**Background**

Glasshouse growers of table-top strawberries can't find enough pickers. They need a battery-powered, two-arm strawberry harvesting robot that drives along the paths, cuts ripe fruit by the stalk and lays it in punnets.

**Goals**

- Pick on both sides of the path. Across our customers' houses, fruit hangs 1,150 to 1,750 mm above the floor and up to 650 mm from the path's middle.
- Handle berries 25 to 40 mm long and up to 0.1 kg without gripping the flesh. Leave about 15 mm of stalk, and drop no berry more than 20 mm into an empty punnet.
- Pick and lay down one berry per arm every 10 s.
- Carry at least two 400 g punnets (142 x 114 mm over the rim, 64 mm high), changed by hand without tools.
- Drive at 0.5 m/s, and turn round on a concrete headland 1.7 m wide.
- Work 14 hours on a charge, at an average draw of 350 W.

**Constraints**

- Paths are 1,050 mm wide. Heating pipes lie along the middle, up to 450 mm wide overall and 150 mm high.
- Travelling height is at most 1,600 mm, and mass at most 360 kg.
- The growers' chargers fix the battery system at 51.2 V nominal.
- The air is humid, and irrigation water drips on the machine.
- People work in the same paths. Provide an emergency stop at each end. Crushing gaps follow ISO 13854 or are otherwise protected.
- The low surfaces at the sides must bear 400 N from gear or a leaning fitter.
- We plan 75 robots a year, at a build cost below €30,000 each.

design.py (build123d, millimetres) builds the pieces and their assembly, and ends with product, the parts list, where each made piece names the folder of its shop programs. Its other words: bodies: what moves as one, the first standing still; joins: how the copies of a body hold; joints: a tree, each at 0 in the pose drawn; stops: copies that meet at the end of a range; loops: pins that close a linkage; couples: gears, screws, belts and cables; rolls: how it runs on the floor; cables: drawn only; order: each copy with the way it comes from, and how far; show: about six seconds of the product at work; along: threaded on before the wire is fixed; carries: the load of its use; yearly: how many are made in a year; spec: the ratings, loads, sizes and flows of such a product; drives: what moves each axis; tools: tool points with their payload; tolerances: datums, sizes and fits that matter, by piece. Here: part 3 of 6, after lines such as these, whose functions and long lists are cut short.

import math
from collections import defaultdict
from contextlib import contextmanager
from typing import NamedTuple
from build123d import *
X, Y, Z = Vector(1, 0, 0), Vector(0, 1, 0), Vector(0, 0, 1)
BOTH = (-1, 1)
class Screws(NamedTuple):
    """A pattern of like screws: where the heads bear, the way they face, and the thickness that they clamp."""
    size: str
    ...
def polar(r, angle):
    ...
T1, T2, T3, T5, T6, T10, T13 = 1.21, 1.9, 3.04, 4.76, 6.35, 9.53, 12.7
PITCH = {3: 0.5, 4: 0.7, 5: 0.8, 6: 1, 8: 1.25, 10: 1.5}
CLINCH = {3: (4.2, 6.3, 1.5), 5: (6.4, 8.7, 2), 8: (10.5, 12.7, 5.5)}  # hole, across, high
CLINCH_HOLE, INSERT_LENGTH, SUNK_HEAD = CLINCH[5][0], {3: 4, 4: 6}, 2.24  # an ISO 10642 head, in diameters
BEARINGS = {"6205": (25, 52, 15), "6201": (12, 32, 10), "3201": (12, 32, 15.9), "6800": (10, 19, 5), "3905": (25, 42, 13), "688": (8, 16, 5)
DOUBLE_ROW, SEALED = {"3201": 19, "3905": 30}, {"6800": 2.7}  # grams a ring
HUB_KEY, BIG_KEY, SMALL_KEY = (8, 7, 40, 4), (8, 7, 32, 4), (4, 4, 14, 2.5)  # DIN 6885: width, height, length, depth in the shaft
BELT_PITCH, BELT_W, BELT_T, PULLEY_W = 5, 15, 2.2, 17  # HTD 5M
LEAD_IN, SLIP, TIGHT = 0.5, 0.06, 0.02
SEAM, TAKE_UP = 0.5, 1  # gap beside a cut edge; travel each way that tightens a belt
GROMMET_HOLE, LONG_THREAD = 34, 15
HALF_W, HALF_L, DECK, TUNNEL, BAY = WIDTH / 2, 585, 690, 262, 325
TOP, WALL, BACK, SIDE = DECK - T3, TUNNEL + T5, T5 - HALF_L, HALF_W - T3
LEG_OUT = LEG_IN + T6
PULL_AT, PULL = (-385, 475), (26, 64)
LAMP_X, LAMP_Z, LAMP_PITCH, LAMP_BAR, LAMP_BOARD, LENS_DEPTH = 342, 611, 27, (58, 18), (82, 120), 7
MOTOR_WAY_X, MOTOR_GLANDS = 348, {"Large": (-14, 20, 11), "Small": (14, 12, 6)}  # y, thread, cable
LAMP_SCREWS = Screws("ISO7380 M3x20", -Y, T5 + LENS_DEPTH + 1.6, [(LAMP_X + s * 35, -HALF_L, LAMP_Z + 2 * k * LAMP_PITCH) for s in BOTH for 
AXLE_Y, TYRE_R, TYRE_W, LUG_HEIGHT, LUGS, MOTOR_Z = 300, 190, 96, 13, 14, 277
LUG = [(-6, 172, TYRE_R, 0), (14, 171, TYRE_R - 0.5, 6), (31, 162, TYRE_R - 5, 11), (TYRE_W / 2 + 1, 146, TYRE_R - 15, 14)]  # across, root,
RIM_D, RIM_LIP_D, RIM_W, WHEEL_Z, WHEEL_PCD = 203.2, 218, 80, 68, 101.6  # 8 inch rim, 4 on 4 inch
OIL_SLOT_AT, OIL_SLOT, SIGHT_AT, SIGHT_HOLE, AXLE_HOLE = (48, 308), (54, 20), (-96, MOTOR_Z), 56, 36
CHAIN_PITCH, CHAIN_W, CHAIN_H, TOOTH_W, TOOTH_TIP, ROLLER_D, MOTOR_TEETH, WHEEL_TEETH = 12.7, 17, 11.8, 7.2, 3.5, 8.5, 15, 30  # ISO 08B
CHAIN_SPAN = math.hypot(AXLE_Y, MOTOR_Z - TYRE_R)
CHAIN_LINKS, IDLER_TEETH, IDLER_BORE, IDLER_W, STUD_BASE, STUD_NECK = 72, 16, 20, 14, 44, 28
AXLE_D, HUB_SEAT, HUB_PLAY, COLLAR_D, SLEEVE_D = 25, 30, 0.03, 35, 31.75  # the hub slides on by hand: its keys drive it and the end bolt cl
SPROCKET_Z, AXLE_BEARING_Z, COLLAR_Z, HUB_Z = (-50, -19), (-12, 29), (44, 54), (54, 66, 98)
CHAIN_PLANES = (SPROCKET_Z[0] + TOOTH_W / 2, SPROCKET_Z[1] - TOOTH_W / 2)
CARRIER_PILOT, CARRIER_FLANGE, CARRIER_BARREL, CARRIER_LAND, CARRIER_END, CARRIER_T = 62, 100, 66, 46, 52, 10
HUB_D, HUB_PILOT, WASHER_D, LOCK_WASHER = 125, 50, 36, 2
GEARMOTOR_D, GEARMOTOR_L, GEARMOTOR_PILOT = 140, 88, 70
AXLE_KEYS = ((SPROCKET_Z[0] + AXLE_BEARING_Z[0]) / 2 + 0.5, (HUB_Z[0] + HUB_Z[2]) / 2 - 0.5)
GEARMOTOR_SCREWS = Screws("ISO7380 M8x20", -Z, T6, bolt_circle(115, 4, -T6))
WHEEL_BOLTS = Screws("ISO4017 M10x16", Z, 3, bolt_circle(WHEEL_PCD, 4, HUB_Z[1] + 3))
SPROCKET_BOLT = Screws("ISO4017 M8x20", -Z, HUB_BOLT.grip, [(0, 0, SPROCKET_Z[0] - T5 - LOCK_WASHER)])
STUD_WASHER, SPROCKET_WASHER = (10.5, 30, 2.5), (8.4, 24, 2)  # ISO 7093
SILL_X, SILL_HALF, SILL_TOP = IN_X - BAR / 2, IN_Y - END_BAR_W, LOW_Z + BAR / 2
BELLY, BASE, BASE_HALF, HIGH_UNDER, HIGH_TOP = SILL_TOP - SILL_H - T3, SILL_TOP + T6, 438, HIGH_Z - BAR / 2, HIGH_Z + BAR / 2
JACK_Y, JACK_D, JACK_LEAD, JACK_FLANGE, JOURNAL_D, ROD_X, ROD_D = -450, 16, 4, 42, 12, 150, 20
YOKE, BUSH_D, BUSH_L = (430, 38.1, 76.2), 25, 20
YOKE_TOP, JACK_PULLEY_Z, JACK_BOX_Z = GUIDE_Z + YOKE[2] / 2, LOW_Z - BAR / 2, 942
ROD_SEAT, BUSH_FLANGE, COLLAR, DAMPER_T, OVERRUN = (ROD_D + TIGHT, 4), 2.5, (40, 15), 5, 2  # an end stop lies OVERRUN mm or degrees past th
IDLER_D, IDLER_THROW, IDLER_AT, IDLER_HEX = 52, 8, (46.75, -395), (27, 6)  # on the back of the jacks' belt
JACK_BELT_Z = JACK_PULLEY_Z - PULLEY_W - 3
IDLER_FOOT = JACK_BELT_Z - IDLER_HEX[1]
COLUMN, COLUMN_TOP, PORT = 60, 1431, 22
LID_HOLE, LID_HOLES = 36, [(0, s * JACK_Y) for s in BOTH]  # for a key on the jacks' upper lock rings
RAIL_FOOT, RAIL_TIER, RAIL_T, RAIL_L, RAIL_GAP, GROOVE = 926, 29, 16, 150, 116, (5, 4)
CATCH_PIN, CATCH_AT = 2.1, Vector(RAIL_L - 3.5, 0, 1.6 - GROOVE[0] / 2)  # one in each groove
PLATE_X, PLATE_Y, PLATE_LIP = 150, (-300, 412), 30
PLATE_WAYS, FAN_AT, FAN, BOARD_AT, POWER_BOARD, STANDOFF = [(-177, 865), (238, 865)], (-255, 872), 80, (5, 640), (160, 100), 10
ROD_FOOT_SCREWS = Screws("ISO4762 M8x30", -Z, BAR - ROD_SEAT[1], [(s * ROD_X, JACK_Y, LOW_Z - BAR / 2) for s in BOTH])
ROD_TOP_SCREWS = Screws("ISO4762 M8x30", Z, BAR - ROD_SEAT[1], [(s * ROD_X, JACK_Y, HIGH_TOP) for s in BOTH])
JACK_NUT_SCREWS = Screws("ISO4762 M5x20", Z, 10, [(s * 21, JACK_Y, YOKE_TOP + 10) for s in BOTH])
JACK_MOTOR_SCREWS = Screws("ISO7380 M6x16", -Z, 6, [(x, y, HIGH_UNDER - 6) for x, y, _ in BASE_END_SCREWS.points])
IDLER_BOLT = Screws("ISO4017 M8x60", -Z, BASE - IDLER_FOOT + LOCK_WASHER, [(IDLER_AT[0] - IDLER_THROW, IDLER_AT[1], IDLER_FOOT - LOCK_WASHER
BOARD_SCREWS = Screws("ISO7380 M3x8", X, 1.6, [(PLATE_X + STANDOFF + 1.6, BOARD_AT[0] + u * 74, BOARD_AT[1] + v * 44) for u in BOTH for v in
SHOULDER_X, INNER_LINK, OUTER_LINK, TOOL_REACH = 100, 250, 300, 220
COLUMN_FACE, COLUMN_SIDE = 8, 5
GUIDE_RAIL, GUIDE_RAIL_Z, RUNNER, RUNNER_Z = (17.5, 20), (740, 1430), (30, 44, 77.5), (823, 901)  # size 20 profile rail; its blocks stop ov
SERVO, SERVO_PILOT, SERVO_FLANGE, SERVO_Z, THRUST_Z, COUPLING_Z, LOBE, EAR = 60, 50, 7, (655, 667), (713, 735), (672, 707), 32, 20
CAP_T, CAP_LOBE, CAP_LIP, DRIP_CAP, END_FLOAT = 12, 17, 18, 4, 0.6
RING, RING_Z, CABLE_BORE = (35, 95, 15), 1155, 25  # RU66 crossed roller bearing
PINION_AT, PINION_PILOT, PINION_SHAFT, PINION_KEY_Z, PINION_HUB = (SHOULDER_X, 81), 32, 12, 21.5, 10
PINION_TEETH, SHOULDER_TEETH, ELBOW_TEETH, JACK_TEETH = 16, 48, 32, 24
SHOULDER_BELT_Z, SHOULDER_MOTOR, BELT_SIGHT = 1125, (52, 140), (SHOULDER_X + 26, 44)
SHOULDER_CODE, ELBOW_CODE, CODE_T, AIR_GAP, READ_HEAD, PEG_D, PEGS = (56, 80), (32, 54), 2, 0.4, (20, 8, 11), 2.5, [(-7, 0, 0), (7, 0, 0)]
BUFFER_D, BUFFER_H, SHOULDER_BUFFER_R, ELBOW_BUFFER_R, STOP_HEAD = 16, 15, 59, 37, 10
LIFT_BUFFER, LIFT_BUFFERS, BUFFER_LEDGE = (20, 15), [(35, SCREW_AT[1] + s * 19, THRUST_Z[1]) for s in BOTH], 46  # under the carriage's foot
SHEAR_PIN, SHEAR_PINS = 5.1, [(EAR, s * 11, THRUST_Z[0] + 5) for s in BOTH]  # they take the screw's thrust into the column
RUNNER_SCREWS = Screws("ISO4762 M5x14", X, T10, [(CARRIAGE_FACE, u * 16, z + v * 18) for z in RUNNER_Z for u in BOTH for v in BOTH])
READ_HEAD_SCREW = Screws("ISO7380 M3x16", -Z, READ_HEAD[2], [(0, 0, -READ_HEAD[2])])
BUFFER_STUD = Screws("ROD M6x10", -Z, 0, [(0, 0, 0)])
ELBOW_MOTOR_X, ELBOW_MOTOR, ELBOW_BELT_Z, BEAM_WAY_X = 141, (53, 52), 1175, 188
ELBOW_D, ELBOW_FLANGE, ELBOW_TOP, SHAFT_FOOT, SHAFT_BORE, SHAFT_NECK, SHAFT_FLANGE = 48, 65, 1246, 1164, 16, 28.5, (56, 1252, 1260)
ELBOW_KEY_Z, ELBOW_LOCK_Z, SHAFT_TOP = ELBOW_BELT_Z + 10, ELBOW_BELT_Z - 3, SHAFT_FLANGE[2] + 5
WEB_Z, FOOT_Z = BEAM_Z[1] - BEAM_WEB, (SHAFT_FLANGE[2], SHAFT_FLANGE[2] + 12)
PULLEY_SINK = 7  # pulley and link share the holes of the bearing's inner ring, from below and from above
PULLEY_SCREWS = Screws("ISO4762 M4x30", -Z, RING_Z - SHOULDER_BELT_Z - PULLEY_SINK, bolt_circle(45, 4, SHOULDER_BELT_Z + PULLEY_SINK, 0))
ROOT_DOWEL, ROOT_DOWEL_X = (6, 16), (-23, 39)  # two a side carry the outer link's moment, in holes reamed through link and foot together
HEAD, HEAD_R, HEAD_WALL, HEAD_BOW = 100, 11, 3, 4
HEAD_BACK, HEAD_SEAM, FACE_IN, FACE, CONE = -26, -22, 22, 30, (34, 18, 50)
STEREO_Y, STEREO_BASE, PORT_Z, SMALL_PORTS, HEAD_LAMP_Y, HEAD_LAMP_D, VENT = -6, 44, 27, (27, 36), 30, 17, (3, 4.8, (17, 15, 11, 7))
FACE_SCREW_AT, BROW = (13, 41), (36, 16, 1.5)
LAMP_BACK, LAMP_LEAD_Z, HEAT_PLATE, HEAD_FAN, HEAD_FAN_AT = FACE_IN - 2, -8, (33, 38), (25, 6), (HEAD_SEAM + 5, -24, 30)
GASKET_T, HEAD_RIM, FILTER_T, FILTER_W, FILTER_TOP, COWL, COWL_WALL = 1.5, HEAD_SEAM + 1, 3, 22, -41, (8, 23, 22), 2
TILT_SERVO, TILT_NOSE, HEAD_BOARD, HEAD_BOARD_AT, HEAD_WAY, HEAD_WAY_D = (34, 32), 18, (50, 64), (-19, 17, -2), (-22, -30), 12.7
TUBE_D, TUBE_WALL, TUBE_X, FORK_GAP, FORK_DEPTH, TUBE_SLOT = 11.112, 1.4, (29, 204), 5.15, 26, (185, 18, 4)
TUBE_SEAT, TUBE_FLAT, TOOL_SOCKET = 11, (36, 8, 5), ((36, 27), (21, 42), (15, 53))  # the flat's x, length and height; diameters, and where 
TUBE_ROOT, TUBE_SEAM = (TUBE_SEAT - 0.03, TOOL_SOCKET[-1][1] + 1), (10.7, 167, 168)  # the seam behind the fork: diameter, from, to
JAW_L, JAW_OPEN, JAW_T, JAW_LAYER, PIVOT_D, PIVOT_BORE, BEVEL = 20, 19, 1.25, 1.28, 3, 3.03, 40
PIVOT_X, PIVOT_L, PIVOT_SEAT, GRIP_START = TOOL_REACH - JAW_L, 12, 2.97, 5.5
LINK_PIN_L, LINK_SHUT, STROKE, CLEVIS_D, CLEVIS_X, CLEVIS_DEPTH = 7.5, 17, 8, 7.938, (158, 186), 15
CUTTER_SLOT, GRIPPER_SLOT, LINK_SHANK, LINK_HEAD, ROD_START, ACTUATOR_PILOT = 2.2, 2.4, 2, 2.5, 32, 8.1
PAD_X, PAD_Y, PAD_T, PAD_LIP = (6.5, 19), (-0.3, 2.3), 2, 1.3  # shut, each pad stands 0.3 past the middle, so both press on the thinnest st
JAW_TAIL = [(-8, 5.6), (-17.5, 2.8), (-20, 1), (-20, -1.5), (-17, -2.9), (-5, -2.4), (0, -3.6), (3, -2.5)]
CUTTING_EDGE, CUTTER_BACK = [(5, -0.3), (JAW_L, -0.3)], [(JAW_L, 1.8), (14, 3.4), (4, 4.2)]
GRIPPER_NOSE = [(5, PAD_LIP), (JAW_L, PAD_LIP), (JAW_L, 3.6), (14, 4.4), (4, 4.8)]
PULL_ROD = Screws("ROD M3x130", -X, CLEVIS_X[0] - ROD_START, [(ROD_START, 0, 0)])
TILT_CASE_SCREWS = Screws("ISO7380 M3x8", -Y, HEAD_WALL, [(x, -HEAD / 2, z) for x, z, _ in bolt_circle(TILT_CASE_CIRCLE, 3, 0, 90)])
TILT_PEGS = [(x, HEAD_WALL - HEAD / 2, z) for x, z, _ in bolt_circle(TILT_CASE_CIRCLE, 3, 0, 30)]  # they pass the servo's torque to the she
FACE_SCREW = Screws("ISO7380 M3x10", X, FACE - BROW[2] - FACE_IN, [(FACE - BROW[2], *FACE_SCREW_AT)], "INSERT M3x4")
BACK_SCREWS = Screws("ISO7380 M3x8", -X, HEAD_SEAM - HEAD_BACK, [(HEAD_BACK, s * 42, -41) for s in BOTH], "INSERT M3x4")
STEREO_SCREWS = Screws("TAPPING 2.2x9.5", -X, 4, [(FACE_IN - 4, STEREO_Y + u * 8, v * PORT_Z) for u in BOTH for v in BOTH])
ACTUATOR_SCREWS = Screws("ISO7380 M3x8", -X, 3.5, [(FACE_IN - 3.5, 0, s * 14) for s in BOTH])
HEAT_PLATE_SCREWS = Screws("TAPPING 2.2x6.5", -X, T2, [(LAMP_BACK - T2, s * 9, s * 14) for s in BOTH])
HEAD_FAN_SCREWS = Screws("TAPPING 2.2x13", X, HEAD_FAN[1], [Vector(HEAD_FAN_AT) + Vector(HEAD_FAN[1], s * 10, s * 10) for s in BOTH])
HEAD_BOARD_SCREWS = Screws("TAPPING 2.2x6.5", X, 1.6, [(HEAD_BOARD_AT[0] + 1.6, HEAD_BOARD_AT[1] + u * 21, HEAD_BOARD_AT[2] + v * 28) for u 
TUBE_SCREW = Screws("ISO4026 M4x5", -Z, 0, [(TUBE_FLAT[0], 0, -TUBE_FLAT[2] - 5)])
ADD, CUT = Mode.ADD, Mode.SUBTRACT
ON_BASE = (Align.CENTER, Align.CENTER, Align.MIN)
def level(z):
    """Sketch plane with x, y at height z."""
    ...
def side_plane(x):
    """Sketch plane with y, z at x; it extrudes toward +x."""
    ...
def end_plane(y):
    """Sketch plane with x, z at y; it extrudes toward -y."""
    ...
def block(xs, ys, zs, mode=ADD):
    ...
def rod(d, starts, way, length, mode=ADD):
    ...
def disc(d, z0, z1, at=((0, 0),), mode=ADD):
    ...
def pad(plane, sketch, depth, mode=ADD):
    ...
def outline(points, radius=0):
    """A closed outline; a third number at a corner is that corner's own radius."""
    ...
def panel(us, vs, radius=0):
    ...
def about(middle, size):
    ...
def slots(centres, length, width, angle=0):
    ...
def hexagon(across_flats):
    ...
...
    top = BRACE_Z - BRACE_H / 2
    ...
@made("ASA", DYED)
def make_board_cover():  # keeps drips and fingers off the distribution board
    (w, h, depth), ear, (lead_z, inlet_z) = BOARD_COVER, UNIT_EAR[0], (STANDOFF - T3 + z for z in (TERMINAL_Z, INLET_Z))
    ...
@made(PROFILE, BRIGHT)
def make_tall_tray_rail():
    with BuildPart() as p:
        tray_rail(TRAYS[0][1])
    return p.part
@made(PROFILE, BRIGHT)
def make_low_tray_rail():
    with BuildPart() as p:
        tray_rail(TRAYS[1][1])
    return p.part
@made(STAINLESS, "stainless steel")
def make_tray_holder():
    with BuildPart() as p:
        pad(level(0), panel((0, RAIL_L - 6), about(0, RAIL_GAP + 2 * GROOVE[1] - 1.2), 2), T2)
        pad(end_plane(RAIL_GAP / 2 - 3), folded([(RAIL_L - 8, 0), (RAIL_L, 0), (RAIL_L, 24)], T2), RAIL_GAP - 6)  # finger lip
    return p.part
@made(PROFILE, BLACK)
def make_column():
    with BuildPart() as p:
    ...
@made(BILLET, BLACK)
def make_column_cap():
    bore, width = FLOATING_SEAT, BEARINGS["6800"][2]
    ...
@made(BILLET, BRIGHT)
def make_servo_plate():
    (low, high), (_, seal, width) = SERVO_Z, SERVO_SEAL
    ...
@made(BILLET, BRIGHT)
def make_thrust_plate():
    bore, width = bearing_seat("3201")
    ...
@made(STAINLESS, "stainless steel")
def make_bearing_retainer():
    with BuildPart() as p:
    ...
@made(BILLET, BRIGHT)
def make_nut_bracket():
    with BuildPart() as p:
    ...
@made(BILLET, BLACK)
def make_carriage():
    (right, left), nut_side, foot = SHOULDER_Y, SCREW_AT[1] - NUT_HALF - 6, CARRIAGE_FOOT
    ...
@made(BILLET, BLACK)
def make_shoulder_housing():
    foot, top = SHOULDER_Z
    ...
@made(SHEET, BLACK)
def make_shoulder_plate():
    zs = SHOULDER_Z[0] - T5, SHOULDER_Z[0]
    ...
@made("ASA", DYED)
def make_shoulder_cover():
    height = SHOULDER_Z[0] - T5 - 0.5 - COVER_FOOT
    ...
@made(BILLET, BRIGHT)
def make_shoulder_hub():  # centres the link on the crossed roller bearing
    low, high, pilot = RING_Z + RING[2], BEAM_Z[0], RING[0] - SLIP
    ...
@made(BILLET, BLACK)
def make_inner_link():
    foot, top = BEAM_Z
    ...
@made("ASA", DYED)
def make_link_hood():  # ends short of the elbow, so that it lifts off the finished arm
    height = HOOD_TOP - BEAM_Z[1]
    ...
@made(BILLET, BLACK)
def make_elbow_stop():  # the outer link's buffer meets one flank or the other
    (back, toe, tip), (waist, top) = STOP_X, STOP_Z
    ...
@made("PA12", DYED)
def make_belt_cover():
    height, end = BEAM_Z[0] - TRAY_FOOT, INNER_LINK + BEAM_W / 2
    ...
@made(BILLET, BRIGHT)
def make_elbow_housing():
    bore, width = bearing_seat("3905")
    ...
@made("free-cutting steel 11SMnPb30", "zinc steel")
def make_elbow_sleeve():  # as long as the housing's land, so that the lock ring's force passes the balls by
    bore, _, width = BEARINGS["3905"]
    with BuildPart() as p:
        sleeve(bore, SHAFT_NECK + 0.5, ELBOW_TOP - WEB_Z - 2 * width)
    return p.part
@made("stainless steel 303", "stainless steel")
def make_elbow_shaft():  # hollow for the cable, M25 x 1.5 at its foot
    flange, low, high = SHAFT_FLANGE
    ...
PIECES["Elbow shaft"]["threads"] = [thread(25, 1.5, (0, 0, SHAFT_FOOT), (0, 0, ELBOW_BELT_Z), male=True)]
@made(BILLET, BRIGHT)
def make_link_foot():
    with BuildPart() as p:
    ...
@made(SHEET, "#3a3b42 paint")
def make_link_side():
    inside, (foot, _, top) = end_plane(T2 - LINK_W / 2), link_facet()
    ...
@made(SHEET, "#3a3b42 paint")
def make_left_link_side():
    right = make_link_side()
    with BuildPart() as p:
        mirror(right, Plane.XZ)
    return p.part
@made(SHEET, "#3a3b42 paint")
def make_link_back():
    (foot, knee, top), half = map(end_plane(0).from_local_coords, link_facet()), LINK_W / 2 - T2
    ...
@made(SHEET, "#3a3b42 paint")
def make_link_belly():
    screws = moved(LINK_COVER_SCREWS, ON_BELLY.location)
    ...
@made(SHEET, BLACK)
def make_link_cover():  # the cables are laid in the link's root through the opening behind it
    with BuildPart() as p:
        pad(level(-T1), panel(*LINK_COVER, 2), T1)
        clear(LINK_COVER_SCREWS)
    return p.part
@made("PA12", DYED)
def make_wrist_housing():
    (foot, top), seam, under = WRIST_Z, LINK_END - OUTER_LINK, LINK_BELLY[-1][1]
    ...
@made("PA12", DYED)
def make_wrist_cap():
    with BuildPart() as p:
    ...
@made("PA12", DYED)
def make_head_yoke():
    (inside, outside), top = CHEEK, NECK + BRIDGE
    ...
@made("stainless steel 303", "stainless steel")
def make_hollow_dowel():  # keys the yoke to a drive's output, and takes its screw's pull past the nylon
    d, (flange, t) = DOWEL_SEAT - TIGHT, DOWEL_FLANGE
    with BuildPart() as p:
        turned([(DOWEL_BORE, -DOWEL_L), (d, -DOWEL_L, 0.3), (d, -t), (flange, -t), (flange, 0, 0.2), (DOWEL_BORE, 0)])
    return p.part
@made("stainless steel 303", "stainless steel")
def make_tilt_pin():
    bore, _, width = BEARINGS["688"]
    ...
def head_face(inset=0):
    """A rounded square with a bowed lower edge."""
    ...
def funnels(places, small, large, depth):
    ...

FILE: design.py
@made("PA12", "#38363c plastic")
def make_head_shell():
    ports, lamps = [(STEREO_Y + u * STEREO_BASE / 2, v * PORT_Z) for u in BOTH for v in BOTH], [(s * HEAD_LAMP_Y, 0) for s in BOTH]
    small_ports, lamp_screws = [(y, v * PORT_Z) for y in SMALL_PORTS for v in BOTH], [moved(HEAT_PLATE_SCREWS, Pos(0, *at)) for at in lamps]
    (root, tip, nose), (vent, pitch, rows), (_, bearing, width) = CONE, VENT, BEARINGS["688"]
    with BuildPart() as p:
        pad(side_plane(HEAD_RIM), head_face(), FACE - HEAD_RIM)
        fillet(p.faces().sort_by(Axis.X)[-1].edges(), 4)
        pad(side_plane(HEAD_SEAM), head_face(HEAD_WALL), FACE_IN - HEAD_SEAM, CUT)
        with Locations(side_plane(FACE).location):
            Cone(root / 2, tip / 2, nose - FACE, align=ON_BASE)
        funnels(ports, 11, 23, 5)
        funnels(small_ports, 5, 10, 4)
        funnels(lamps, HEAD_LAMP_D + 0.3, 22, 3)
        pad(side_plane(FACE - BROW[2]), panel(about(FACE_SCREW_AT[0] - 9, BROW[0]), about(FACE_SCREW_AT[1] + 3, BROW[1]), 5), BROW[2], CUT)
        rod(4.4, [(FACE_IN, *at) for at in small_ports], X, FACE - FACE_IN, CUT)
        rod(8.4, [(FACE_IN, *at) for at in ports], X, FACE - FACE_IN, CUT)
        rod(HEAD_LAMP_D + 0.3, [(FACE_IN, *at) for at in lamps], X, FACE - FACE_IN, CUT)
        for d, end in TOOL_SOCKET:
            rod(d + 0.3, [(FACE_IN, 0, 0)], X, end - FACE_IN, CUT)
        rod(6, [at for s in lamp_screws for at in s.sunk(s.grip)], X, FACE_IN - LAMP_BACK)
        rod(vent, [(FACE_IN - 3 - pitch * row, pitch * (k - (count - 1) / 2), -HEAD / 2 + 7) for row, count in enumerate(rows) for k in range(count)], -Z, 12, CUT)
        rod(bearing + 8, [(0, HEAD / 2 - 1, 0)], -Y, width + 1)
        rod(bearing + 0.3, [(0, HEAD / 2, 0)], -Y, width, CUT)  # the bearing is bonded in, lined up by its pin
        rod(bearing - 3, [(0, HEAD / 2, 0)], -Y, width + 2, CUT)
        rod(TILT_NOSE + 1, [(0, -HEAD / 2, 0)], Y, HEAD_WALL, CUT)
        rod(PEG_D - 0.1, TILT_PEGS, -Y, HEAD_WALL, CUT)  # the servo's screws draw its pegs in tight
        rod(11, BACK_SCREWS.sunk(HEAD_RIM - HEAD_BACK), X, 11)
        rod(7.6, BACK_SCREWS.sunk(BACK_SCREWS.grip), X, HEAD_RIM - HEAD_SEAM)  # the back stops on these when its gasket is squeezed by a third
        clear(TILT_CASE_SCREWS, FACE_SCREW)
        rod(5, TUBE_SCREW.sunk(1), -Z, 10, CUT)
        pilots(BACK_SCREWS, STEREO_SCREWS, *lamp_screws)
    return p.part


@made("PA12", DYED)
def make_head_back():
    (x, y, z), (deep, wide, high) = HEAD_FAN_AT, COWL

    def cowl(more):
        back, (low, top) = HEAD_BACK - deep - more, about(z - 2, high)
        return outline([(HEAD_BACK, low), (HEAD_BACK, top + more), (back, top + more, deep - 1 + more), (back, low)])
    with BuildPart() as p:
        pad(side_plane(HEAD_BACK), head_face(), HEAD_SEAM - HEAD_BACK)
        fillet(p.faces().sort_by(Axis.X)[0].edges(), 2)
        rod(10, FACE_SCREW.sunk(FACE_SCREW.grip), -X, FACE_IN - HEAD_SEAM)
        rod(6, HEAD_BOARD_SCREWS.sunk(HEAD_BOARD_SCREWS.grip), -X, HEAD_BOARD_AT[0] - HEAD_SEAM)
        rod(HEAD_WAY_D, [(HEAD_BACK, *HEAD_WAY)], X, HEAD_SEAM - HEAD_BACK, CUT)
        pad(side_plane(HEAD_SEAM), panel(about(y, HEAD_FAN[0] + 2), about(z, HEAD_FAN[0] + 2), 3), x - HEAD_SEAM)
        for rise, length in ((2.2, 22), (6.6, 17)):  # the fan draws air in at the shell's vents and blows it out here
            pad(side_plane(HEAD_BACK), slots([(y, z + s * rise) for s in BOTH], length, 2.8), x - HEAD_BACK, CUT)
        pad(end_plane(y + wide / 2 + COWL_WALL), cowl(COWL_WALL), wide + 2 * COWL_WALL)  # its mouth looks down at every tilt
        pad(end_plane(y + wide / 2), cowl(0), wide, CUT)
        clear(BACK_SCREWS)
        pilots(FACE_SCREW, HEAD_BOARD_SCREWS, HEAD_FAN_SCREWS)
    return p.part


@made("foam", "black rubber")
def make_head_gasket():  # closed-cell EPDM, so that all the fan's air comes through the filter
    with BuildPart() as p:
        pad(side_plane(HEAD_SEAM), head_face(), GASKET_T)
        pad(side_plane(HEAD_SEAM), head_face(HEAD_WALL), GASKET_T, CUT)
    return p.part


@bought("water-repellent filter foam strip 22 x 3 with self-adhesive edges", "black rubber", 0.3, material="foam")
def make_vent_filter():  # lies over the vents, and peels out once the back is off
    back = side_plane(FACE_IN - FILTER_W)
    with BuildPart() as p:
        pad(back, head_face(HEAD_WALL), FILTER_W)
        pad(back, head_face(HEAD_WALL + FILTER_T), FILTER_W, CUT)
        pad(back, panel(about(0, HEAD), (FILTER_TOP, HEAD)), FILTER_W, CUT)
    return p.part


@made(SHEET, BRIGHT)
def make_heat_plate():  # holds a lamp in and gives its heat to the fan's air
    with BuildPart() as p:
        pad(side_plane(LAMP_BACK - T2), panel(about(0, HEAT_PLATE[0]), about(0, HEAT_PLATE[1]), 3), T2)
        rod(7, [(LAMP_BACK, 0, LAMP_LEAD_Z)], -X, T2, CUT)
        clear(HEAT_PLATE_SCREWS)
    return p.part


@made(BILLET, BRIGHT)
def make_tool_socket():  # holds tube and actuator in line, metal on metal
    (flange, flange_end), (body, body_end), (nose, tip) = TOOL_SOCKET
    set_screw = moved(TUBE_SCREW, ALONG_TOOL.inverse())
    with BuildPart() as p:
        turned([(ACTUATOR_PILOT, FACE_IN), (flange, FACE_IN, LEAD_IN), (flange, flange_end, LEAD_IN), (body, flange_end), (body, body_end - SEAM, LEAD_IN), (nose, body_end - SEAM),
                (nose, tip, LEAD_IN), (TUBE_SEAT, tip, LEAD_IN), (TUBE_SEAT, TUBE_X[0]), (ACTUATOR_PILOT, TUBE_X[0])])
        tap(moved(ACTUATOR_SCREWS, ALONG_TOOL.inverse()), through=flange_end - FACE_IN)
        tap(set_screw._replace(points=set_screw.sunk(-1)), through=body / 2)
    return p.part


def tube_flat():
    """The set screw clocks the tube here, and the flat's ends keep it from pulling out."""
    return slots([(TUBE_FLAT[0], 0)], TUBE_D + TUBE_FLAT[1], TUBE_FLAT[1], 90)


def tube_slot():
    """In the lower wall only: it shows the link, and lets wash water out."""
    return slots([(TUBE_SLOT[0], 0)], *TUBE_SLOT[1:])


def fork_slot(tip, depth):
    """Room for the four jaws, open toward the tip."""
    return slots([(tip, 0)], 2 * depth + FORK_GAP, FORK_GAP)


@made(STAINLESS, "stainless steel")
def make_tool_tube():
    (root, tip), (ground, neck), (seam, shank, fork) = TUBE_X, TUBE_ROOT, TUBE_SEAM
    with BuildPart() as p:
        for d, start, end in ((ground, root, neck), (TUBE_D, neck, shank), (seam, shank, fork), (TUBE_D, fork, tip)):
            rod(d, [(start, 0, 0)], X, end - start)
        pad(level(-TUBE_D), tube_flat(), TUBE_D - TUBE_FLAT[2], CUT)
        pad(level(-TUBE_D), tube_slot(), TUBE_D, CUT)
        rod(TUBE_D - 2 * TUBE_WALL, [(root, 0, 0)], X, tip - root, CUT)
        pad(end_plane(TUBE_D), fork_slot(tip, FORK_DEPTH), 2 * TUBE_D, CUT)
        disc(PIVOT_SEAT, -TUBE_D, TUBE_D, [(PIVOT_X, 0)], CUT)
    return p.part


def jaw_slot(width):
    """The link's pin runs up this slanted slot and swings the jaw open about its pivot."""
    shut, opened = Vector(-LINK_SHUT, 0), Vector(polar(STROKE - LINK_SHUT, -JAW_OPEN))
    run = opened - shut
    return slots([(shut + opened) / 2], run.length + width + 0.6, width, math.degrees(math.atan2(run.Y, run.X)))


def jaw(nose, slot_width, t):
    pad(level(0), outline(JAW_TAIL + nose), t)
    pad(level(0), jaw_slot(slot_width), t, CUT)
    disc(PIVOT_BORE, 0, t, mode=CUT)


@made("stainless steel 420", "stainless steel")
def make_cutting_jaw():
    (start, y), (end, _) = CUTTING_EDGE
    with BuildPart() as p:
        jaw(CUTTING_EDGE + CUTTER_BACK, CUTTER_SLOT, JAW_T)
        pad(side_plane(start), outline([(y, 0), (y + JAW_T / math.tan(math.radians(BEVEL)), JAW_T), (y, JAW_T)]), end - start, CUT)
    return p.part


@made("stainless steel 420", "stainless steel")
def make_gripping_jaw():
    with BuildPart() as p:
        jaw(GRIPPER_NOSE, GRIPPER_SLOT, 2 * JAW_T)
        block(PAD_X, PAD_Y, (0, 2 * JAW_T), CUT)
        block((-JAW_L, GRIP_START), about(0, JAW_L), (JAW_T, 2 * JAW_T), CUT)  # halved like pliers, so that the two noses meet face to face
    return p.part


@made("rubber EPDM", "black rubber")
def make_jaw_pad():  # food grade, 40 Shore A: it gives to the stalk while the blades finish their cut
    with BuildPart() as p:
        block(PAD_X, PAD_Y, about(JAW_T, PAD_T))
    return p.part


@made("stainless steel 303", "stainless steel")
def make_link_clevis():  # with its pin, the closed loop at the end of the jaws' link
    heel, tip = CLEVIS_X
    with BuildPart() as p:
        rod(CLEVIS_D, [(heel, 0, 0)], X, tip - heel)
        pad(end_plane(CLEVIS_D), fork_slot(tip, CLEVIS_DEPTH), 2 * CLEVIS_D, CUT)
        for s, d in zip(BOTH, (LINK_SHANK, LINK_HEAD)):
            disc(d, 0, s * CLEVIS_D, [(PIVOT_X - LINK_SHUT, 0)], CUT)
        tap(PULL_ROD)
    return p.part


# ================================================================ boards (bare; underside at z = 0)
LAMP_BOARD_AT = Plane((LAMP_X, BACK + LENS_DEPTH + 1.6, LAMP_Z), x_dir=X, z_dir=-Y).location
POWER_BOARD_AT = Plane((PLATE_X + STANDOFF, *BOARD_AT), x_dir=Y, z_dir=X).location
HEAD_BOARD_PLACE = Plane(HEAD_BOARD_AT, x_dir=Y, z_dir=X).location


def board_holes(screws, place):
    return [(round(at.X, 2), round(at.Y, 2)) for at in moved(screws, place.inverse()).points]


def bare_board(size, screws, place):
    pad(level(0), panel(about(0, size[0]), about(0, size[1])), 1.6)
    disc(3.2 if screws.d == 3 else 2.7, 0, 1.6, board_holes(screws, place), CUT)


@made("FR4", "green plastic")
def make_lamp_board():
    with BuildPart() as p:
        bare_board(LAMP_BOARD, LAMP_SCREWS, LAMP_BOARD_AT)
    return p.part


@made("FR4", "green plastic")
def make_distribution_board():
    with BuildPart() as p:
        bare_board(POWER_BOARD, BOARD_SCREWS, POWER_BOARD_AT)
    return p.part


@made("FR4", "green plastic")
def make_head_board():
    with BuildPart() as p:
        bare_board(HEAD_BOARD, HEAD_BOARD_SCREWS, HEAD_BOARD_PLACE)
    return p.part


# ================================================================ standard parts
BUTTON_HEAD = {3: (5.7, 1.65, 2), 4: (7.6, 2.2, 2.5), 5: (9.5, 2.75, 3), 6: (10.5, 3.3, 4), 8: (14, 4.4, 5)}  # across, high, key
CAP_HEAD = {4: (7, 3), 5: (8.5, 4), 6: (10, 5), 8: (13, 6)}  # across, key
HEX_HEAD = {8: (13, 5.3), 10: (16, 6.4)}  # across flats, high
LOCK_NUT = {3: (5.5, 2.4, 4), 4: (7, 3.2, 5), 6: (10, 5.2, 7), 8: (13, 6.8, 9.2)}  # across flats, hexagon, high


def make_button_screw(d, length):
    across, high, key = BUTTON_HEAD[d]
    with BuildPart() as p:
        turned([(0, -length), (d, -length), (d, 0), (across, 0), (0.9 * across, 0.4 * high), (1.25 * key, high), (0, high)])
        pad(level(0.35 * high), hexagon(key), high, CUT)
    return p.part


def make_cap_screw(d, length):
    across, key = CAP_HEAD[d]
    with BuildPart() as p:
        turned([(0, -length), (d, -length), (d, 0), (across, 0), (across, d), (0, d)])
        pad(level(0.45 * d), hexagon(key), d, CUT)
    return p.part


def make_countersunk_screw(d, length):
    across = SUNK_HEAD * d
    with BuildPart() as p:
        turned([(0, -length), (d, -length), (d, (d - across) / 2), (across, 0), (0, 0)])
        pad(level(-0.4 * d), hexagon(BUTTON_HEAD[d][2]), d, CUT)
    return p.part


def make_hex_bolt(d, length):
    with BuildPart() as p:
        disc(d, -length, 0)
        pad(level(0), hexagon(HEX_HEAD[d][0]), HEX_HEAD[d][1])
    return p.part

def make_set_screw(d, length):
    with BuildPart() as p:
        turned([(0, -length), (d, -length, 0.35), (d, 0), (0, 0)])
        pad(level(-2), hexagon(d / 2), 2, CUT)
    return p.part


def make_threaded_rod(d, length):
    with BuildPart() as p:
        turned([(0, -length), (d, -length, 0.35), (d, 0), (0, 0)])
    return p.part


def make_tapping_screw(d, length):
    with BuildPart() as p:
        turned([(0, -length), (0.2 * d, -length), (d, 0.8 * d - length), (d, 0), (1.9 * d, 0), (1.9 * d, 0.48 * d), (1.25 * d, 0.83 * d), (0, 0.83 * d)])
        for angle in (0, 90):
            pad(level(0.4 * d), slots([(0, 0)], d, 0.25 * d, angle), d, CUT)
    return p.part


def make_lock_nut(d):
    across, flats, high = LOCK_NUT[d]
    with BuildPart() as p:
        pad(level(0), hexagon(across), flats)
        disc(0.9 * across, flats, high)
        Hole(d / 2)
    return p.part


def make_clinch_nut(d):
    hole, across, high = CLINCH[d]
    with BuildPart() as p:
        turned([(d, -0.9), (hole, -0.9), (hole, 0), (across, 0), (across, high), (d, high)])
    return p.part


def ring(bore, outside, z0, z1):
    with BuildPart() as p:
        turned([(bore, z0), (outside, z0), (outside, z1), (bore, z1)])
    return p.part


def make_insert(d, length):
    return ring(d, d + 1, -length, 0)


def make_inner_ring(size):
    bore, outside, width = BEARINGS[size]
    return ring(bore, bore + 0.32 * (outside - bore), 0, width)


def make_outer_ring(size):
    """With its balls and seals."""
    bore, outside, width = BEARINGS[size]
    gap, land = bore + 0.32 * (outside - bore) + 0.1, outside - 0.3 * (outside - bore)
    with BuildPart() as p:
        turned([(gap, 0.3), (land, 0.3), (land, 0), (outside, 0), (outside, width), (land, width), (land, width - 0.3), (gap, width - 0.3)])
    return p.part


for size in BEARINGS:
    what = {"bought": f"double-row angular contact ball bearing {size} 2RS", "finish": "steel", "grams": DOUBLE_ROW[size]} if size in DOUBLE_ROW else {"bought": f"BEARING {size}"}
    if size in SEALED:  # it stands upright among the wet crop
        what = {"bought": f"deep groove ball bearing {size} 2RS", "finish": "steel", "grams": SEALED[size]}
    PIECES |= {f"Inner ring {size}": what, f"Outer ring {size}": what}


@bought("STANDOFF M3x10", "stainless steel", 0.5)
def make_standoff():
    return ring(3, 4.2, 0, STANDOFF)


def dowel(d, length, bore=0):
    with BuildPart() as p:
        turned([(bore, -length / 2), (d, -length / 2, d / 10), (d, length / 2, d / 10), (bore, length / 2)])
    return p.part


@bought("hardened stainless dowel pin ISO 8734 3x12", "stainless steel", 0.66)
def make_jaw_pivot():
    return dowel(PIVOT_D, PIVOT_L)


@bought("hardened stainless stepped dowel pin 2.5 / 2 x 7.5, oversize", "stainless steel", 0.2)
def make_link_pin():  # pressed into both cheeks, and captive: its head passes no jaw's slot, and the tube's wall lies over it
    shank, head, half, step = LINK_SHANK + TIGHT, LINK_HEAD + TIGHT, LINK_PIN_L / 2, FORK_GAP / 2
    with BuildPart() as p:
        turned([(0, -half), (shank, -half, 0.2), (shank, step), (head, step, 0.1), (head, half, 0.2), (0, half)])
    return p.part


@bought("stainless pull dowel ISO 8735 6x16", "stainless steel", 3)
def make_root_dowel():
    d, length = ROOT_DOWEL
    with BuildPart() as p:
        turned([(0, -length / 2), (d, -length / 2, 0.6), (d, length / 2, 0.3), (3.3, length / 2), (3.3, 0), (0, 0)])
    return p.part


@bought("stainless spring pin ISO 8752 5x28", "stainless steel", 2.7)
def make_shear_pin():  # drawn as squeezed by its hole, without the slit
    return dowel(SHEAR_PIN, EAR + COLUMN_FACE, SHEAR_PIN - 2)


@bought("stainless spring pin ISO 8752 2x16", "stainless steel", 0.25)
def make_catch_pin():  # likewise
    return dowel(CATCH_PIN, RAIL_T, CATCH_PIN - 0.8)


@bought("wedge lock washer pair M8, 8.7 x 13.5 x 2", "stainless steel", 1.2)
def make_lock_washer():
    return ring(8.7, 13.5, -LOCK_WASHER, 0)


@bought("large washer ISO 7093 M10", "stainless steel", 12)
def make_stud_washer():
    return ring(*STUD_WASHER[:2], 0, STUD_WASHER[2])


@bought("large washer ISO 7093 M8", "stainless steel", 6)
def make_idler_washer():
    return ring(*SPROCKET_WASHER[:2], -SPROCKET_WASHER[2], 0)


@bought("FOOT 10x3", "black rubber", 0.3)
def make_lift_bumper():
    with BuildPart() as p:
        turned([(0, -3), (8.4, -3), (10, 0), (0, 0)])
    return p.part


STUD_THREAD = [thread(BUFFER_STUD.d, PITCH[BUFFER_STUD.d], (0, 0, 0), (0, 0, BUFFER_STUD.length), male=True)]


def stud_buffer(d, high):
    with BuildPart() as p:
        turned([(0, -high), (d, -high, 1), (d, 0), (BUFFER_STUD.d, 0), (BUFFER_STUD.d, BUFFER_STUD.length), (0, BUFFER_STUD.length)])
    return p.part


@bought("urethane stop buffer 16 x 15 on a steel core, stud M6x10", "black rubber", 9, STUD_THREAD)
def make_joint_buffer():
    return stud_buffer(BUFFER_D, BUFFER_H)


@bought("urethane stop buffer 20 x 15, 90 Shore A, stud M6x10", "black rubber", 11, STUD_THREAD)
def make_lift_buffer():  # a pair stops the sinking carriage from full speed, before its blocks reach the thrust plate
    return stud_buffer(*LIFT_BUFFER)


def parallel_key(key):
    with BuildPart() as p:
        pad(side_plane(0), slots([(0, 0)], key[2], key[0], 90), key[1])
    return p.part


@bought("parallel key DIN 6885 A 8x7x32", "steel", 13)
def make_axle_key():
    return parallel_key(BIG_KEY)


@bought("parallel key DIN 6885 A 8x7x40", "steel", 17)
def make_hub_key():
    return parallel_key(HUB_KEY)


@bought("parallel key DIN 6885 A 4x4x14", "steel", 2)
def make_pulley_key():
    return parallel_key(SMALL_KEY)


def slotted_nut(d, outside, high):
    with BuildPart() as p:
        disc(outside, 0, high)
        Hole(d / 2)
        with PolarLocations(outside / 2, 4):
            Box(3, 4, high, align=ON_BASE, mode=CUT)
    return p.part


@bought("precision lock ring M12x1, 22 x 8, with locking pegs", "steel", 15, [thread(12, 1, (0, 0, 0), (0, 0, 8))])
def make_small_lock_ring():
    return slotted_nut(12, 22, 8)


@bought("self-locking bearing lock ring M25x1.5, 38 x 7", "steel", 31, [thread(25, 1.5, (0, 0, 0), (0, 0, 7))])
def make_elbow_lock_ring():
    return slotted_nut(25, 38, 7)


def grommet(t, hole=GROMMET_HOLE):
    bore, lip = hole - 4, hole + 5
    with BuildPart() as p:
        turned([(bore, -2), (lip, -2), (lip, 0), (hole, 0), (hole, t), (lip, t), (lip, t + 2), (bore, t + 2)])
    return p.part


@bought("rubber grommet 25 x 21 for 5 mm sheet", "black rubber", 3, material="rubber EPDM")
def make_small_grommet():
    return grommet(T5, CABLE_BORE)


@bought("rubber grommet 34 x 30 for 3 mm sheet", "black rubber", 4, material="rubber EPDM")
def make_thin_grommet():
    return grommet(T3)


@bought("rubber grommet 34 x 30 for 5 mm sheet", "black rubber", 4, material="rubber EPDM")
def make_thick_grommet():
    return grommet(T5)


def blanking_plug(hole, wall, t=T5):
    """Its flange lies on the sheet's face at z = 0, and its barb behind the sheet."""
    with BuildPart() as p:
        turned([(0, 0), (hole - 2 * wall, 0), (hole - 2 * wall, -t - 2), (hole, -t - 2), (hole + wall, -t), (hole, -t), (hole, 0), (hole + 6, 0), (hole + 4, wall), (0, wall)])
    return p.part


@bought("rubber blanking grommet 36 for 5 mm sheet", "black rubber", 5, material="rubber EPDM")
def make_axle_plug():
    return blanking_plug(AXLE_HOLE, 2)


@bought("rubber blanking grommet 36 for 3 mm sheet", "black rubber", 5, material="rubber EPDM")
def make_lid_plug():
    return blanking_plug(LID_HOLE, 2, T3)


@bought("white rubber blanking grommet 56 for 5 mm sheet", "white rubber", 10, material="rubber EPDM")
def make_sight_plug():
    return blanking_plug(SIGHT_HOLE, 2)


@bought("oval rubber blanking grommet 20 x 54 for 5 mm sheet", "black rubber", 6, material="rubber EPDM")
def make_oil_plug():
    oval = lambda grown: slots([(0, 0)], *(size + grown for size in OIL_SLOT), 90)
    with BuildPart() as p:
        pad(side_plane(-2), oval(6), 2)
        pad(side_plane(0), oval(0), T5)
        extrude(side_plane(T5) * oval(2), 2, taper=25)
        pad(side_plane(0), oval(-4), T5 + 2, CUT)
    return p.part


@bought("snap-in flush pull 26 x 64 for 3 mm sheet", "black plastic", 7, material="PA6")
def make_pod_pull():
    with BuildPart() as p:
        pad(side_plane(HALF_W), pull_outline(3), 1.5)
        pad(side_plane(SIDE - 3), pull_outline(-0.1), T3 + 3)
        block((SIDE - 1.5, SIDE), about(PULL_AT[0], PULL[0] + 0.8), about(PULL_AT[1], 12))  # barbs
        pad(side_plane(SIDE - 2), pull_outline(-1.2), 2 * T3 + 1, CUT)
    return p.part


# ================================================================ bought: wheels and their drive
WHEEL = "wheel 3.50-8, lugged tyre on a pressed steel rim"
GEARMOTOR = "flat brushless planetary gear motor 48 V 750 W 45:1 with spring brake, encoder and potted leads"


def tyre_section(half):
    """From one half of it, as radius and distance from the middle plane."""
    return Plane.XZ * outline([(r, WHEEL_Z - z) for r, z in half] + [(r, WHEEL_Z + z) for r, z in half[::-1]])


def tyre_lug(side):
    """One bar of the chevron tread, swept back from the crown to the shoulder."""
    with BuildPart() as p:
        loft([level(WHEEL_Z + side * z) * outline([polar(root, turn - 1), polar(top, turn), polar(top, turn + 6), polar(root, turn + 7)]) for z, root, top, turn in LUG], ruled=True)
    return p.part


@bought(WHEEL, "black rubber", 3900, material="rubber NR")
def make_tyre():
    crown, bead = TYRE_R - LUG_HEIGHT, RIM_W / 2
    lugs = [Rot(0, 0, (k + (side > 0) / 2) * 360 / LUGS) * lug for side, lug in ((s, tyre_lug(s)) for s in BOTH) for k in range(LUGS)]
    with BuildPart() as p:
        revolve(tyre_section([(RIM_D / 2, bead), (RIM_LIP_D / 2, bead), (118, 45), (134, TYRE_W / 2), (149, 46), (163, 39), (crown - 4, 22), (crown, 9)]), Axis.Z)
        add(lugs)
        revolve(tyre_section([(90, 32), (134, 40), (157, 30), (crown - 9, 9)]), Axis.Z, mode=CUT)
    return p.part


@bought(WHEEL, "#e6ebf0 paint", 2100)
def make_rim():
    (low, high), disc_z, inside = about(WHEEL_Z, RIM_W), HUB_Z[1], RIM_D - 5
    with BuildPart() as p:
        turned([(HUB_PILOT + 0.4, disc_z), (132, disc_z), (160, disc_z + 8), (inside, disc_z + 8), (inside, low - 3), (RIM_LIP_D, low - 3), (RIM_LIP_D, low),
                (RIM_D, low), (RIM_D, high), (RIM_LIP_D, high), (RIM_LIP_D, high + 4), (inside, high + 4, 3), (inside, disc_z + 11), (159, disc_z + 11),
                (131, disc_z + 3), (HUB_PILOT + 0.4, disc_z + 3)])
        clear(WHEEL_BOLTS)
        rod(8, [(0, inside / 2, high - 16)], Vector(0, -1, 0.4), 30)  # valve
    return p.part


@bought("shaft seal 35x52x7 NBR", "black rubber", 14, material="rubber NBR")
def make_axle_seal():
    return ring(COLLAR_D, BEARINGS["6205"][1], CARRIER_END - 7.5, CARRIER_END - 0.5)


MOTOR_LEAD_Z = MOTOR_Z + GEARMOTOR_D / 2 + 10


@bought(GEARMOTOR, "black paint", 6400, threads_for(GEARMOTOR_SCREWS))
def make_wheel_gearmotor():
    with BuildPart() as p:
        turned([(0, 20), (COLLAR_D + 0.1, 20), (COLLAR_D + 0.1, -5), (GEARMOTOR_PILOT, -5, 1), (GEARMOTOR_PILOT, 0), (GEARMOTOR_D, 0), (GEARMOTOR_D, 68, 3), (100, 68), (100, GEARMOTOR_L, 3), (0, GEARMOTOR_L)])
        block((MOTOR_Z - MOTOR_LEAD_Z, 8 - GEARMOTOR_D / 2), about(0, 52), about(MOTOR_WAY_X - LEG_OUT, 22))
        tap(GEARMOTOR_SCREWS)
    return p.part


@bought(GEARMOTOR, "steel", 330, threads_for(SPROCKET_BOLT))
def make_gearmotor_shaft():
    with BuildPart() as p:
        turned([(0, SPROCKET_Z[0] + 1), (AXLE_D, SPROCKET_Z[0] + 1, 1), (AXLE_D, AXLE_BEARING_Z[0]), (COLLAR_D, AXLE_BEARING_Z[0]), (COLLAR_D, 20), (0, 20)])
        keyseat(BIG_KEY, AXLE_D, AXLE_KEYS[0])
        tap(SPROCKET_BOLT)
    return p.part


def chain_radius(teeth):
    return CHAIN_PITCH / 2 / math.sin(math.pi / teeth)


def toothed(teeth, root, tip, shares):
    """A toothed outline; shares: where in each pitch the flanks start and end."""
    return outline([polar(r, (k + share) * 360 / teeth) for k in range(teeth) for r, share in zip((root, tip, tip, root), shares)])


def sprocket_teeth(teeth, z):
    r = chain_radius(teeth)
    pad(level(z - TOOTH_W / 2), toothed(teeth, r - ROLLER_D / 2, r + TOOTH_TIP, (-0.32, -0.07, 0.07, 0.32)), TOOTH_W)


def sprocket(teeth, planes, keys):
    hub_end = AXLE_BEARING_Z[0]
    with BuildPart() as p:
        disc(44, *SPROCKET_Z)
        disc(33, SPROCKET_Z[0], hub_end)
        for z in planes:
            sprocket_teeth(teeth, z)
        keyed_bore(BIG_KEY, AXLE_D, SPROCKET_Z[0], hub_end, keys)
    return p.part


@bought("double single sprocket 08B 15 teeth, bore 25 keyed", "steel", 420)
def make_motor_sprocket():
    return sprocket(MOTOR_TEETH, CHAIN_PLANES, (1,))


@bought("sprocket 08B 30 teeth, hub on one side, bore 25 with two keyways", "steel", 810)
def make_inner_sprocket():
    return sprocket(WHEEL_TEETH, CHAIN_PLANES[:1], BOTH)


@bought("sprocket 08B 30 teeth, hub on both sides, bore 25 with two keyways", "steel", 810)
def make_outer_sprocket():
    return sprocket(WHEEL_TEETH, CHAIN_PLANES[1:], BOTH)


IDLER_SPROCKET = "idler sprocket 08B 16 teeth on a sealed ball bearing, bore 20"


@bought(IDLER_SPROCKET, "steel", 40)
def make_idler_race():
    return ring(IDLER_BORE, STUD_NECK + 1, *about(0, IDLER_W))


@bought(IDLER_SPROCKET, "steel", 150)
def make_idler_sprocket():
    with BuildPart() as p:
        sprocket_teeth(IDLER_TEETH, 0)
        disc(47, *about(0, IDLER_W - 1))
        Hole((STUD_NECK + 1.1) / 2)
    return p.part


def chain_place(axle, plane):
    """The origin of a chain: x runs from the motor to the axle, and the idler lies toward +y."""
    way = axle.position - MOTOR.position
    return Plane(point(MOTOR, (0, 0, plane)), x_dir=way, z_dir=X * way.Y).location


IDLER_ON_CHAIN = point(chain_place(AXLES[1], 0).inverse(), IDLERS[1].position)


def chain_outline(more):
    """Round the motor's sprocket and the wheel's, and back under the idler; more: outside the pitch line."""
    wheels = [(Vector(0, 0), chain_radius(MOTOR_TEETH) + more, -X), (Vector(CHAIN_SPAN, 0), chain_radius(WHEEL_TEETH) + more, X),
              (IDLER_ON_CHAIN, more - chain_radius(IDLER_TEETH), None)]
    normals = [Vector(polar(1, math.degrees(math.atan2((b - a).Y, (b - a).X) - math.acos((r0 - r1) / (b - a).length))))
               for (a, r0, _), (b, r1, _) in zip(wheels, wheels[1:] + wheels[:1])]
    with BuildSketch() as s:
        with BuildLine():
            for k, (centre, r, crown) in enumerate(wheels):
                arrives, leaves = normals[k - 1], normals[k]
                Line(wheels[k - 1][0] + arrives * wheels[k - 1][1], centre + arrives * r)
                ThreePointArc(centre + arrives * r, centre + (crown or (arrives + leaves).normalized()) * r, centre + leaves * r)
        make_face()
    return s.sketch


@bought(f"roller chain 08B-1, {CHAIN_LINKS} links", "blackened steel", 640)
def make_chain():  # drawn as a band
    room, idler_d = TOOTH_W + 0.6, 2 * chain_radius(IDLER_TEETH)
    with BuildPart() as p:
        pad(level(-CHAIN_W / 2), chain_outline(CHAIN_H / 2), CHAIN_W)
        pad(level(-CHAIN_W / 2), chain_outline(-CHAIN_H / 2), CHAIN_W, CUT)
        pad(level(-room / 2), chain_outline(TOOTH_TIP + 0.05), room, CUT)
        disc(idler_d + CHAIN_H - 0.2, *about(0, room), [tuple(IDLER_ON_CHAIN)])
        disc(idler_d + 2 * TOOTH_TIP + 0.1, *about(0, room), [tuple(IDLER_ON_CHAIN)], CUT)
        pad(level(-CHAIN_W / 2), chain_outline(CHAIN_H / 2), CHAIN_W, Mode.INTERSECT)
    return p.part


# ================================================================ bought: belts and pulleys
def pulley_radius(teeth):
    return teeth * BELT_PITCH / 2 / math.pi - 0.57


def pulley_teeth(teeth, z):
    r = pulley_radius(teeth)
    pad(level(z), toothed(teeth, r - 2.1, r, (-0.32, -0.17, 0.17, 0.32)), PULLEY_W)


def belt(teeth0, teeth1, span):  # drawn without its teeth
    band = lambda more: wrap(pulley_radius(teeth0) + more, pulley_radius(teeth1) + more, span)
    with BuildPart() as p:
        pad(level((PULLEY_W - BELT_W) / 2), band(BELT_T), BELT_W)
        pad(level(0), band(0.02), PULLEY_W, CUT)
    return p.part


@bought("timing belt HTD 1920-5M-15", "black rubber", 110, material="rubber CR")
def make_jack_belt():
    return belt(JACK_TEETH, JACK_TEETH, -2 * JACK_Y)


IDLER = "eccentric belt tensioner, roller 52 x 17 on sealed bearings"


@bought(IDLER, "zinc steel", 220)
def make_tensioner_cam():  # turned and locked from below, with the belly pan off
    with BuildPart() as p:
        disc(30, JACK_BELT_Z - 1, SILL_TOP, [IDLER_AT])
        pad(level(IDLER_FOOT), Pos(IDLER_AT) * hexagon(IDLER_HEX[0]), IDLER_HEX[1] - 1)
        clear(IDLER_BOLT)
    return p.part


@bought("self-clinching nut M8, hole 10.5", "stainless steel", 3, [thread(8, PITCH[8], (0, 0, -0.9), (0, 0, CLINCH[8][2]))])
def make_tensioner_nut():
    return make_clinch_nut(8)


@bought(IDLER, "steel", 150)
def make_tensioner_roller():
    return ring(30.1, IDLER_D, JACK_BELT_Z, JACK_BELT_Z + PULLEY_W)


@bought("timing belt HTD 330-5M-15", "black rubber", 20, material="rubber CR")
def make_shoulder_belt():
    return belt(SHOULDER_TEETH, PINION_TEETH, PINION_AT[1])


@bought("timing belt HTD 340-5M-15", "black rubber", 20, material="rubber CR")
def make_elbow_belt():
    return belt(PINION_TEETH, ELBOW_TEETH, INNER_LINK - ELBOW_MOTOR_X)


PINION_SCREW = Screws("ISO4026 M4x4", Y, 0, [(0, PINION_SHAFT / 2 + 4, 4 - PINION_HUB)])


@bought("timing pulley HTD 5M 16 teeth, one flange, bore 12 keyed", "steel", 45, [thread(4, PITCH[4], *PINION_SCREW.points, *PINION_SCREW.sunk(PINION_SCREW.length))])
def make_motor_pulley():
    with BuildPart() as p:
        pulley_teeth(PINION_TEETH, 0)
        disc(29, -1, 0)
        disc(20, -PINION_HUB, -1)
        keyed_bore(SMALL_KEY, PINION_SHAFT, -PINION_HUB, PULLEY_W)
        tap(PINION_SCREW, through=6)
    return p.part


@bought("timing pulley HTD 5M 24 teeth, one flange, bore 12 keyed", "aluminium", 50)
def make_jack_pulley():
    with BuildPart() as p:
        pulley_teeth(JACK_TEETH, 0)
        disc(JACK_FLANGE, PULLEY_W, PULLEY_W + 1)
        disc(18, PULLEY_W, PULLEY_W + 3)
        keyed_bore(SMALL_KEY, JOURNAL_D, 0, PULLEY_W + 3)
    return p.part

@bought("timing pulley HTD 5M 32 teeth, one flange, bore 25 with a 4 mm keyway", "aluminium", 66)
def make_elbow_pulley():
    with BuildPart() as p:
        pulley_teeth(ELBOW_TEETH, ELBOW_BELT_Z)
        disc(ELBOW_CODE[1] - 1, ELBOW_BELT_Z + PULLEY_W, ELBOW_BELT_Z + PULLEY_W + 1)
        disc(ELBOW_CODE[0] - SLIP, ELBOW_LOCK_Z, WEB_Z - 2)
        disc(SHAFT_NECK, ELBOW_LOCK_Z, WEB_Z)
        keyed_bore(SMALL_KEY, BEARINGS["3905"][0], ELBOW_LOCK_Z, WEB_Z)
    return p.part


@bought("timing pulley HTD 5M 48 teeth, one flange, bore 25, spigot and four holes on 45", "aluminium", 210)
def make_shoulder_pulley():
    with BuildPart() as p:
        pulley_teeth(SHOULDER_TEETH, SHOULDER_BELT_Z)
        disc(SHOULDER_CODE[1] - 1, SHOULDER_BELT_Z + PULLEY_W, SHOULDER_BELT_Z + PULLEY_W + 1)
        disc(SHOULDER_CODE[0] - SLIP, SHOULDER_BELT_Z, RING_Z)
        disc(RING[0] - SLIP, RING_Z, RING_Z + 4)
        disc(CABLE_BORE, SHOULDER_BELT_Z, RING_Z + 4, mode=CUT)
        clear(PULLEY_SCREWS)
        counterbore(PULLEY_SCREWS, 8, PULLEY_SINK)
    return p.part


@bought("magnet ring 32x54x2, coded for a 17 bit encoder", "blackened steel", 14)
def make_code_ring():
    return ring(*ELBOW_CODE, 0, CODE_T)


@bought("magnet ring 56x80x2, coded for a 17 bit encoder", "blackened steel", 24)
def make_shoulder_code_ring():
    return ring(*SHOULDER_CODE, 0, CODE_T)


@bought("absolute magnetic encoder read head, 17 bit, 5 V, with two locating pegs", "black plastic", 5)
def make_read_head():  # hangs from the web that holds its joint's bearing
    with BuildPart() as p:
        block(about(0, READ_HEAD[0]), about(0, READ_HEAD[1]), (-READ_HEAD[2], 0))
        disc(PEG_D - TIGHT, 0, 3, PEGS)
        clear(READ_HEAD_SCREW)
    return p.part


# ================================================================ bought: the housing's jacks
JACK = "lead screw Tr16x4 with machined ends and flanged bronze nut"
JACK_DRIVE = "hollow-shaft worm gear motor 48 V 100 W 20:1 with holding brake and multi-turn absolute encoder"
JACK_FOOT, JACK_TOP, JACK_THREAD, JACK_KEYS = JACK_PULLEY_Z - 32, HIGH_TOP + 11, 14, (JACK_PULLEY_Z - 10, JACK_BOX_Z + 28)
ROD_ENDS = [s._replace(points=[(0, 0, s.points[0][2])]) for s in (ROD_FOOT_SCREWS, ROD_TOP_SCREWS)]
JACK_PLUG = (0, JACK_Y + 95, JACK_BOX_Z - 8)


@bought("hardened chromed guide shaft 20 h6, ends tapped M8", "chrome", 1430, threads_for(*ROD_ENDS))
def make_guide_rod():
    low, high = SILL_TOP - ROD_SEAT[1], HIGH_UNDER + ROD_SEAT[1]
    with BuildPart() as p:
        turned([(0, low), (ROD_D, low, LEAD_IN), (ROD_D, high, LEAD_IN), (0, high)])
        tap(*ROD_ENDS)
    return p.part


@bought("flanged sintered bronze bush 20x25x20", "bronze", 35, material="sintered bronze")
def make_guide_bush():
    with BuildPart() as p:
        turned([(ROD_D + SLIP, -BUSH_L), (BUSH_D, -BUSH_L, LEAD_IN), (BUSH_D, 0), (30, 0), (30, BUSH_FLANGE), (ROD_D + SLIP, BUSH_FLANGE, LEAD_IN)])
    return p.part


@bought("slit steel clamp collar 20x40x15 with its M6 screw and a bonded urethane damper", "blackened steel", 110)
def make_stop_collar():
    outside, high = COLLAR
    with BuildPart() as p:
        turned([(ROD_D + 2, 0), (outside - 4, 0), (outside - 4, DAMPER_T), (outside, DAMPER_T), (outside, DAMPER_T + high), (ROD_D, DAMPER_T + high), (ROD_D, DAMPER_T), (ROD_D + 2, DAMPER_T)])
        block(about(0, 1.5), (0, outside), (0, DAMPER_T + high), CUT)
        rod(6, [(-12, (outside + ROD_D) / 4, DAMPER_T + high / 2)], X, 24)
        rod(10, [(8, (outside + ROD_D) / 4, DAMPER_T + high / 2)], X, 6)
    return p.part


@bought(JACK, "steel", 820, [thread(12, 1, (0, 0, end), (0, 0, end - s * JACK_THREAD), male=True) for s, end in zip(BOTH, (JACK_FOOT, JACK_TOP))])
def make_jack_screw():  # a lock ring at each end draws that end's bearing onto the floor of its seat: the lower one lifts, the upper one pulls down
    shoulder = JACK_PULLEY_Z + BEARINGS["6201"][2]
    with BuildPart() as p:
        turned([(0, JACK_FOOT), (JOURNAL_D, JACK_FOOT, LEAD_IN), (JOURNAL_D, shoulder), (JACK_D, shoulder), (JACK_D, JACK_BOX_Z - 2), (JOURNAL_D, JACK_BOX_Z - 2),
                (JOURNAL_D, JACK_TOP, LEAD_IN), (0, JACK_TOP)])
        for z in JACK_KEYS:
            keyseat(SMALL_KEY, JOURNAL_D, z)
    return p.part


@bought(JACK, "bronze", 170)
def make_jack_nut():
    with BuildPart() as p:
        pad(level(YOKE_TOP), slots([(0, JACK_Y)], 56, 30), JACK_NUT_SCREWS.grip)
        disc(BUSH_D - SLIP, YOKE_TOP - 30, YOKE_TOP, [(0, JACK_Y)])
        disc(JACK_D + 0.1, YOKE_TOP - 30, YOKE_TOP + JACK_NUT_SCREWS.grip, [(0, JACK_Y)], CUT)
        clear(JACK_NUT_SCREWS)
    return p.part


@bought(JACK_DRIVE, "dark grey paint", 1700)
def make_jack_gearmotor():
    with BuildPart() as p:
        pad(level(JACK_BOX_Z), panel((-30, 30), about(JACK_Y, 56), 6), HIGH_UNDER - JACK_BOX_Z)
        pad(level(HIGH_UNDER - JACK_MOTOR_SCREWS.grip), panel((-52, 52), (JACK_Y, JACK_Y + 31), 4), JACK_MOTOR_SCREWS.grip)
        rod(48, [(0, JACK_Y + 28, JACK_BOX_Z + 26)], Y, 85)
        rod(12, [JACK_PLUG], Z, 14)
        disc(22.1, JACK_BOX_Z, HIGH_UNDER - 2, [(0, JACK_Y)], CUT)
        disc(19, JACK_BOX_Z, HIGH_UNDER, [(0, JACK_Y)], CUT)
        clear(JACK_MOTOR_SCREWS)
    return p.part


@bought(JACK_DRIVE, "steel", 140)
def make_jack_quill():
    with BuildPart() as p:
        disc(22, JACK_BOX_Z - 2, HIGH_UNDER - 2)
        keyed_bore(SMALL_KEY, JOURNAL_D, JACK_BOX_Z - 2, HIGH_UNDER)
    return p.part


# ================================================================ bought: lift
LINEAR_GUIDE = "profile rail linear guide size 20, 690 long, with two wiped blocks"
BALL_SCREW = "ball screw 16x10 with machined ends and flanged nut"
LIFT_SERVO = "servo motor 48 V 200 W, 60 flange, with holding brake and absolute encoder"
DRAG_CHAIN = "cable chain 18 x 26, R38, with end brackets and guide trough"
SCREW_FOOT, SCREW_TOP, LOCK_Z = sum(COUPLING_Z) / 2 + 2, COLUMN_TOP + CAP_T - DRIP_CAP - END_FLOAT, THRUST_Z[1] - BEARINGS["3201"][2] - 8
RUNNER_HOLES = moved(RUNNER_SCREWS._replace(points=RUNNER_SCREWS.points[:4]), Pos(0, 0, -RUNNER_Z[0]))
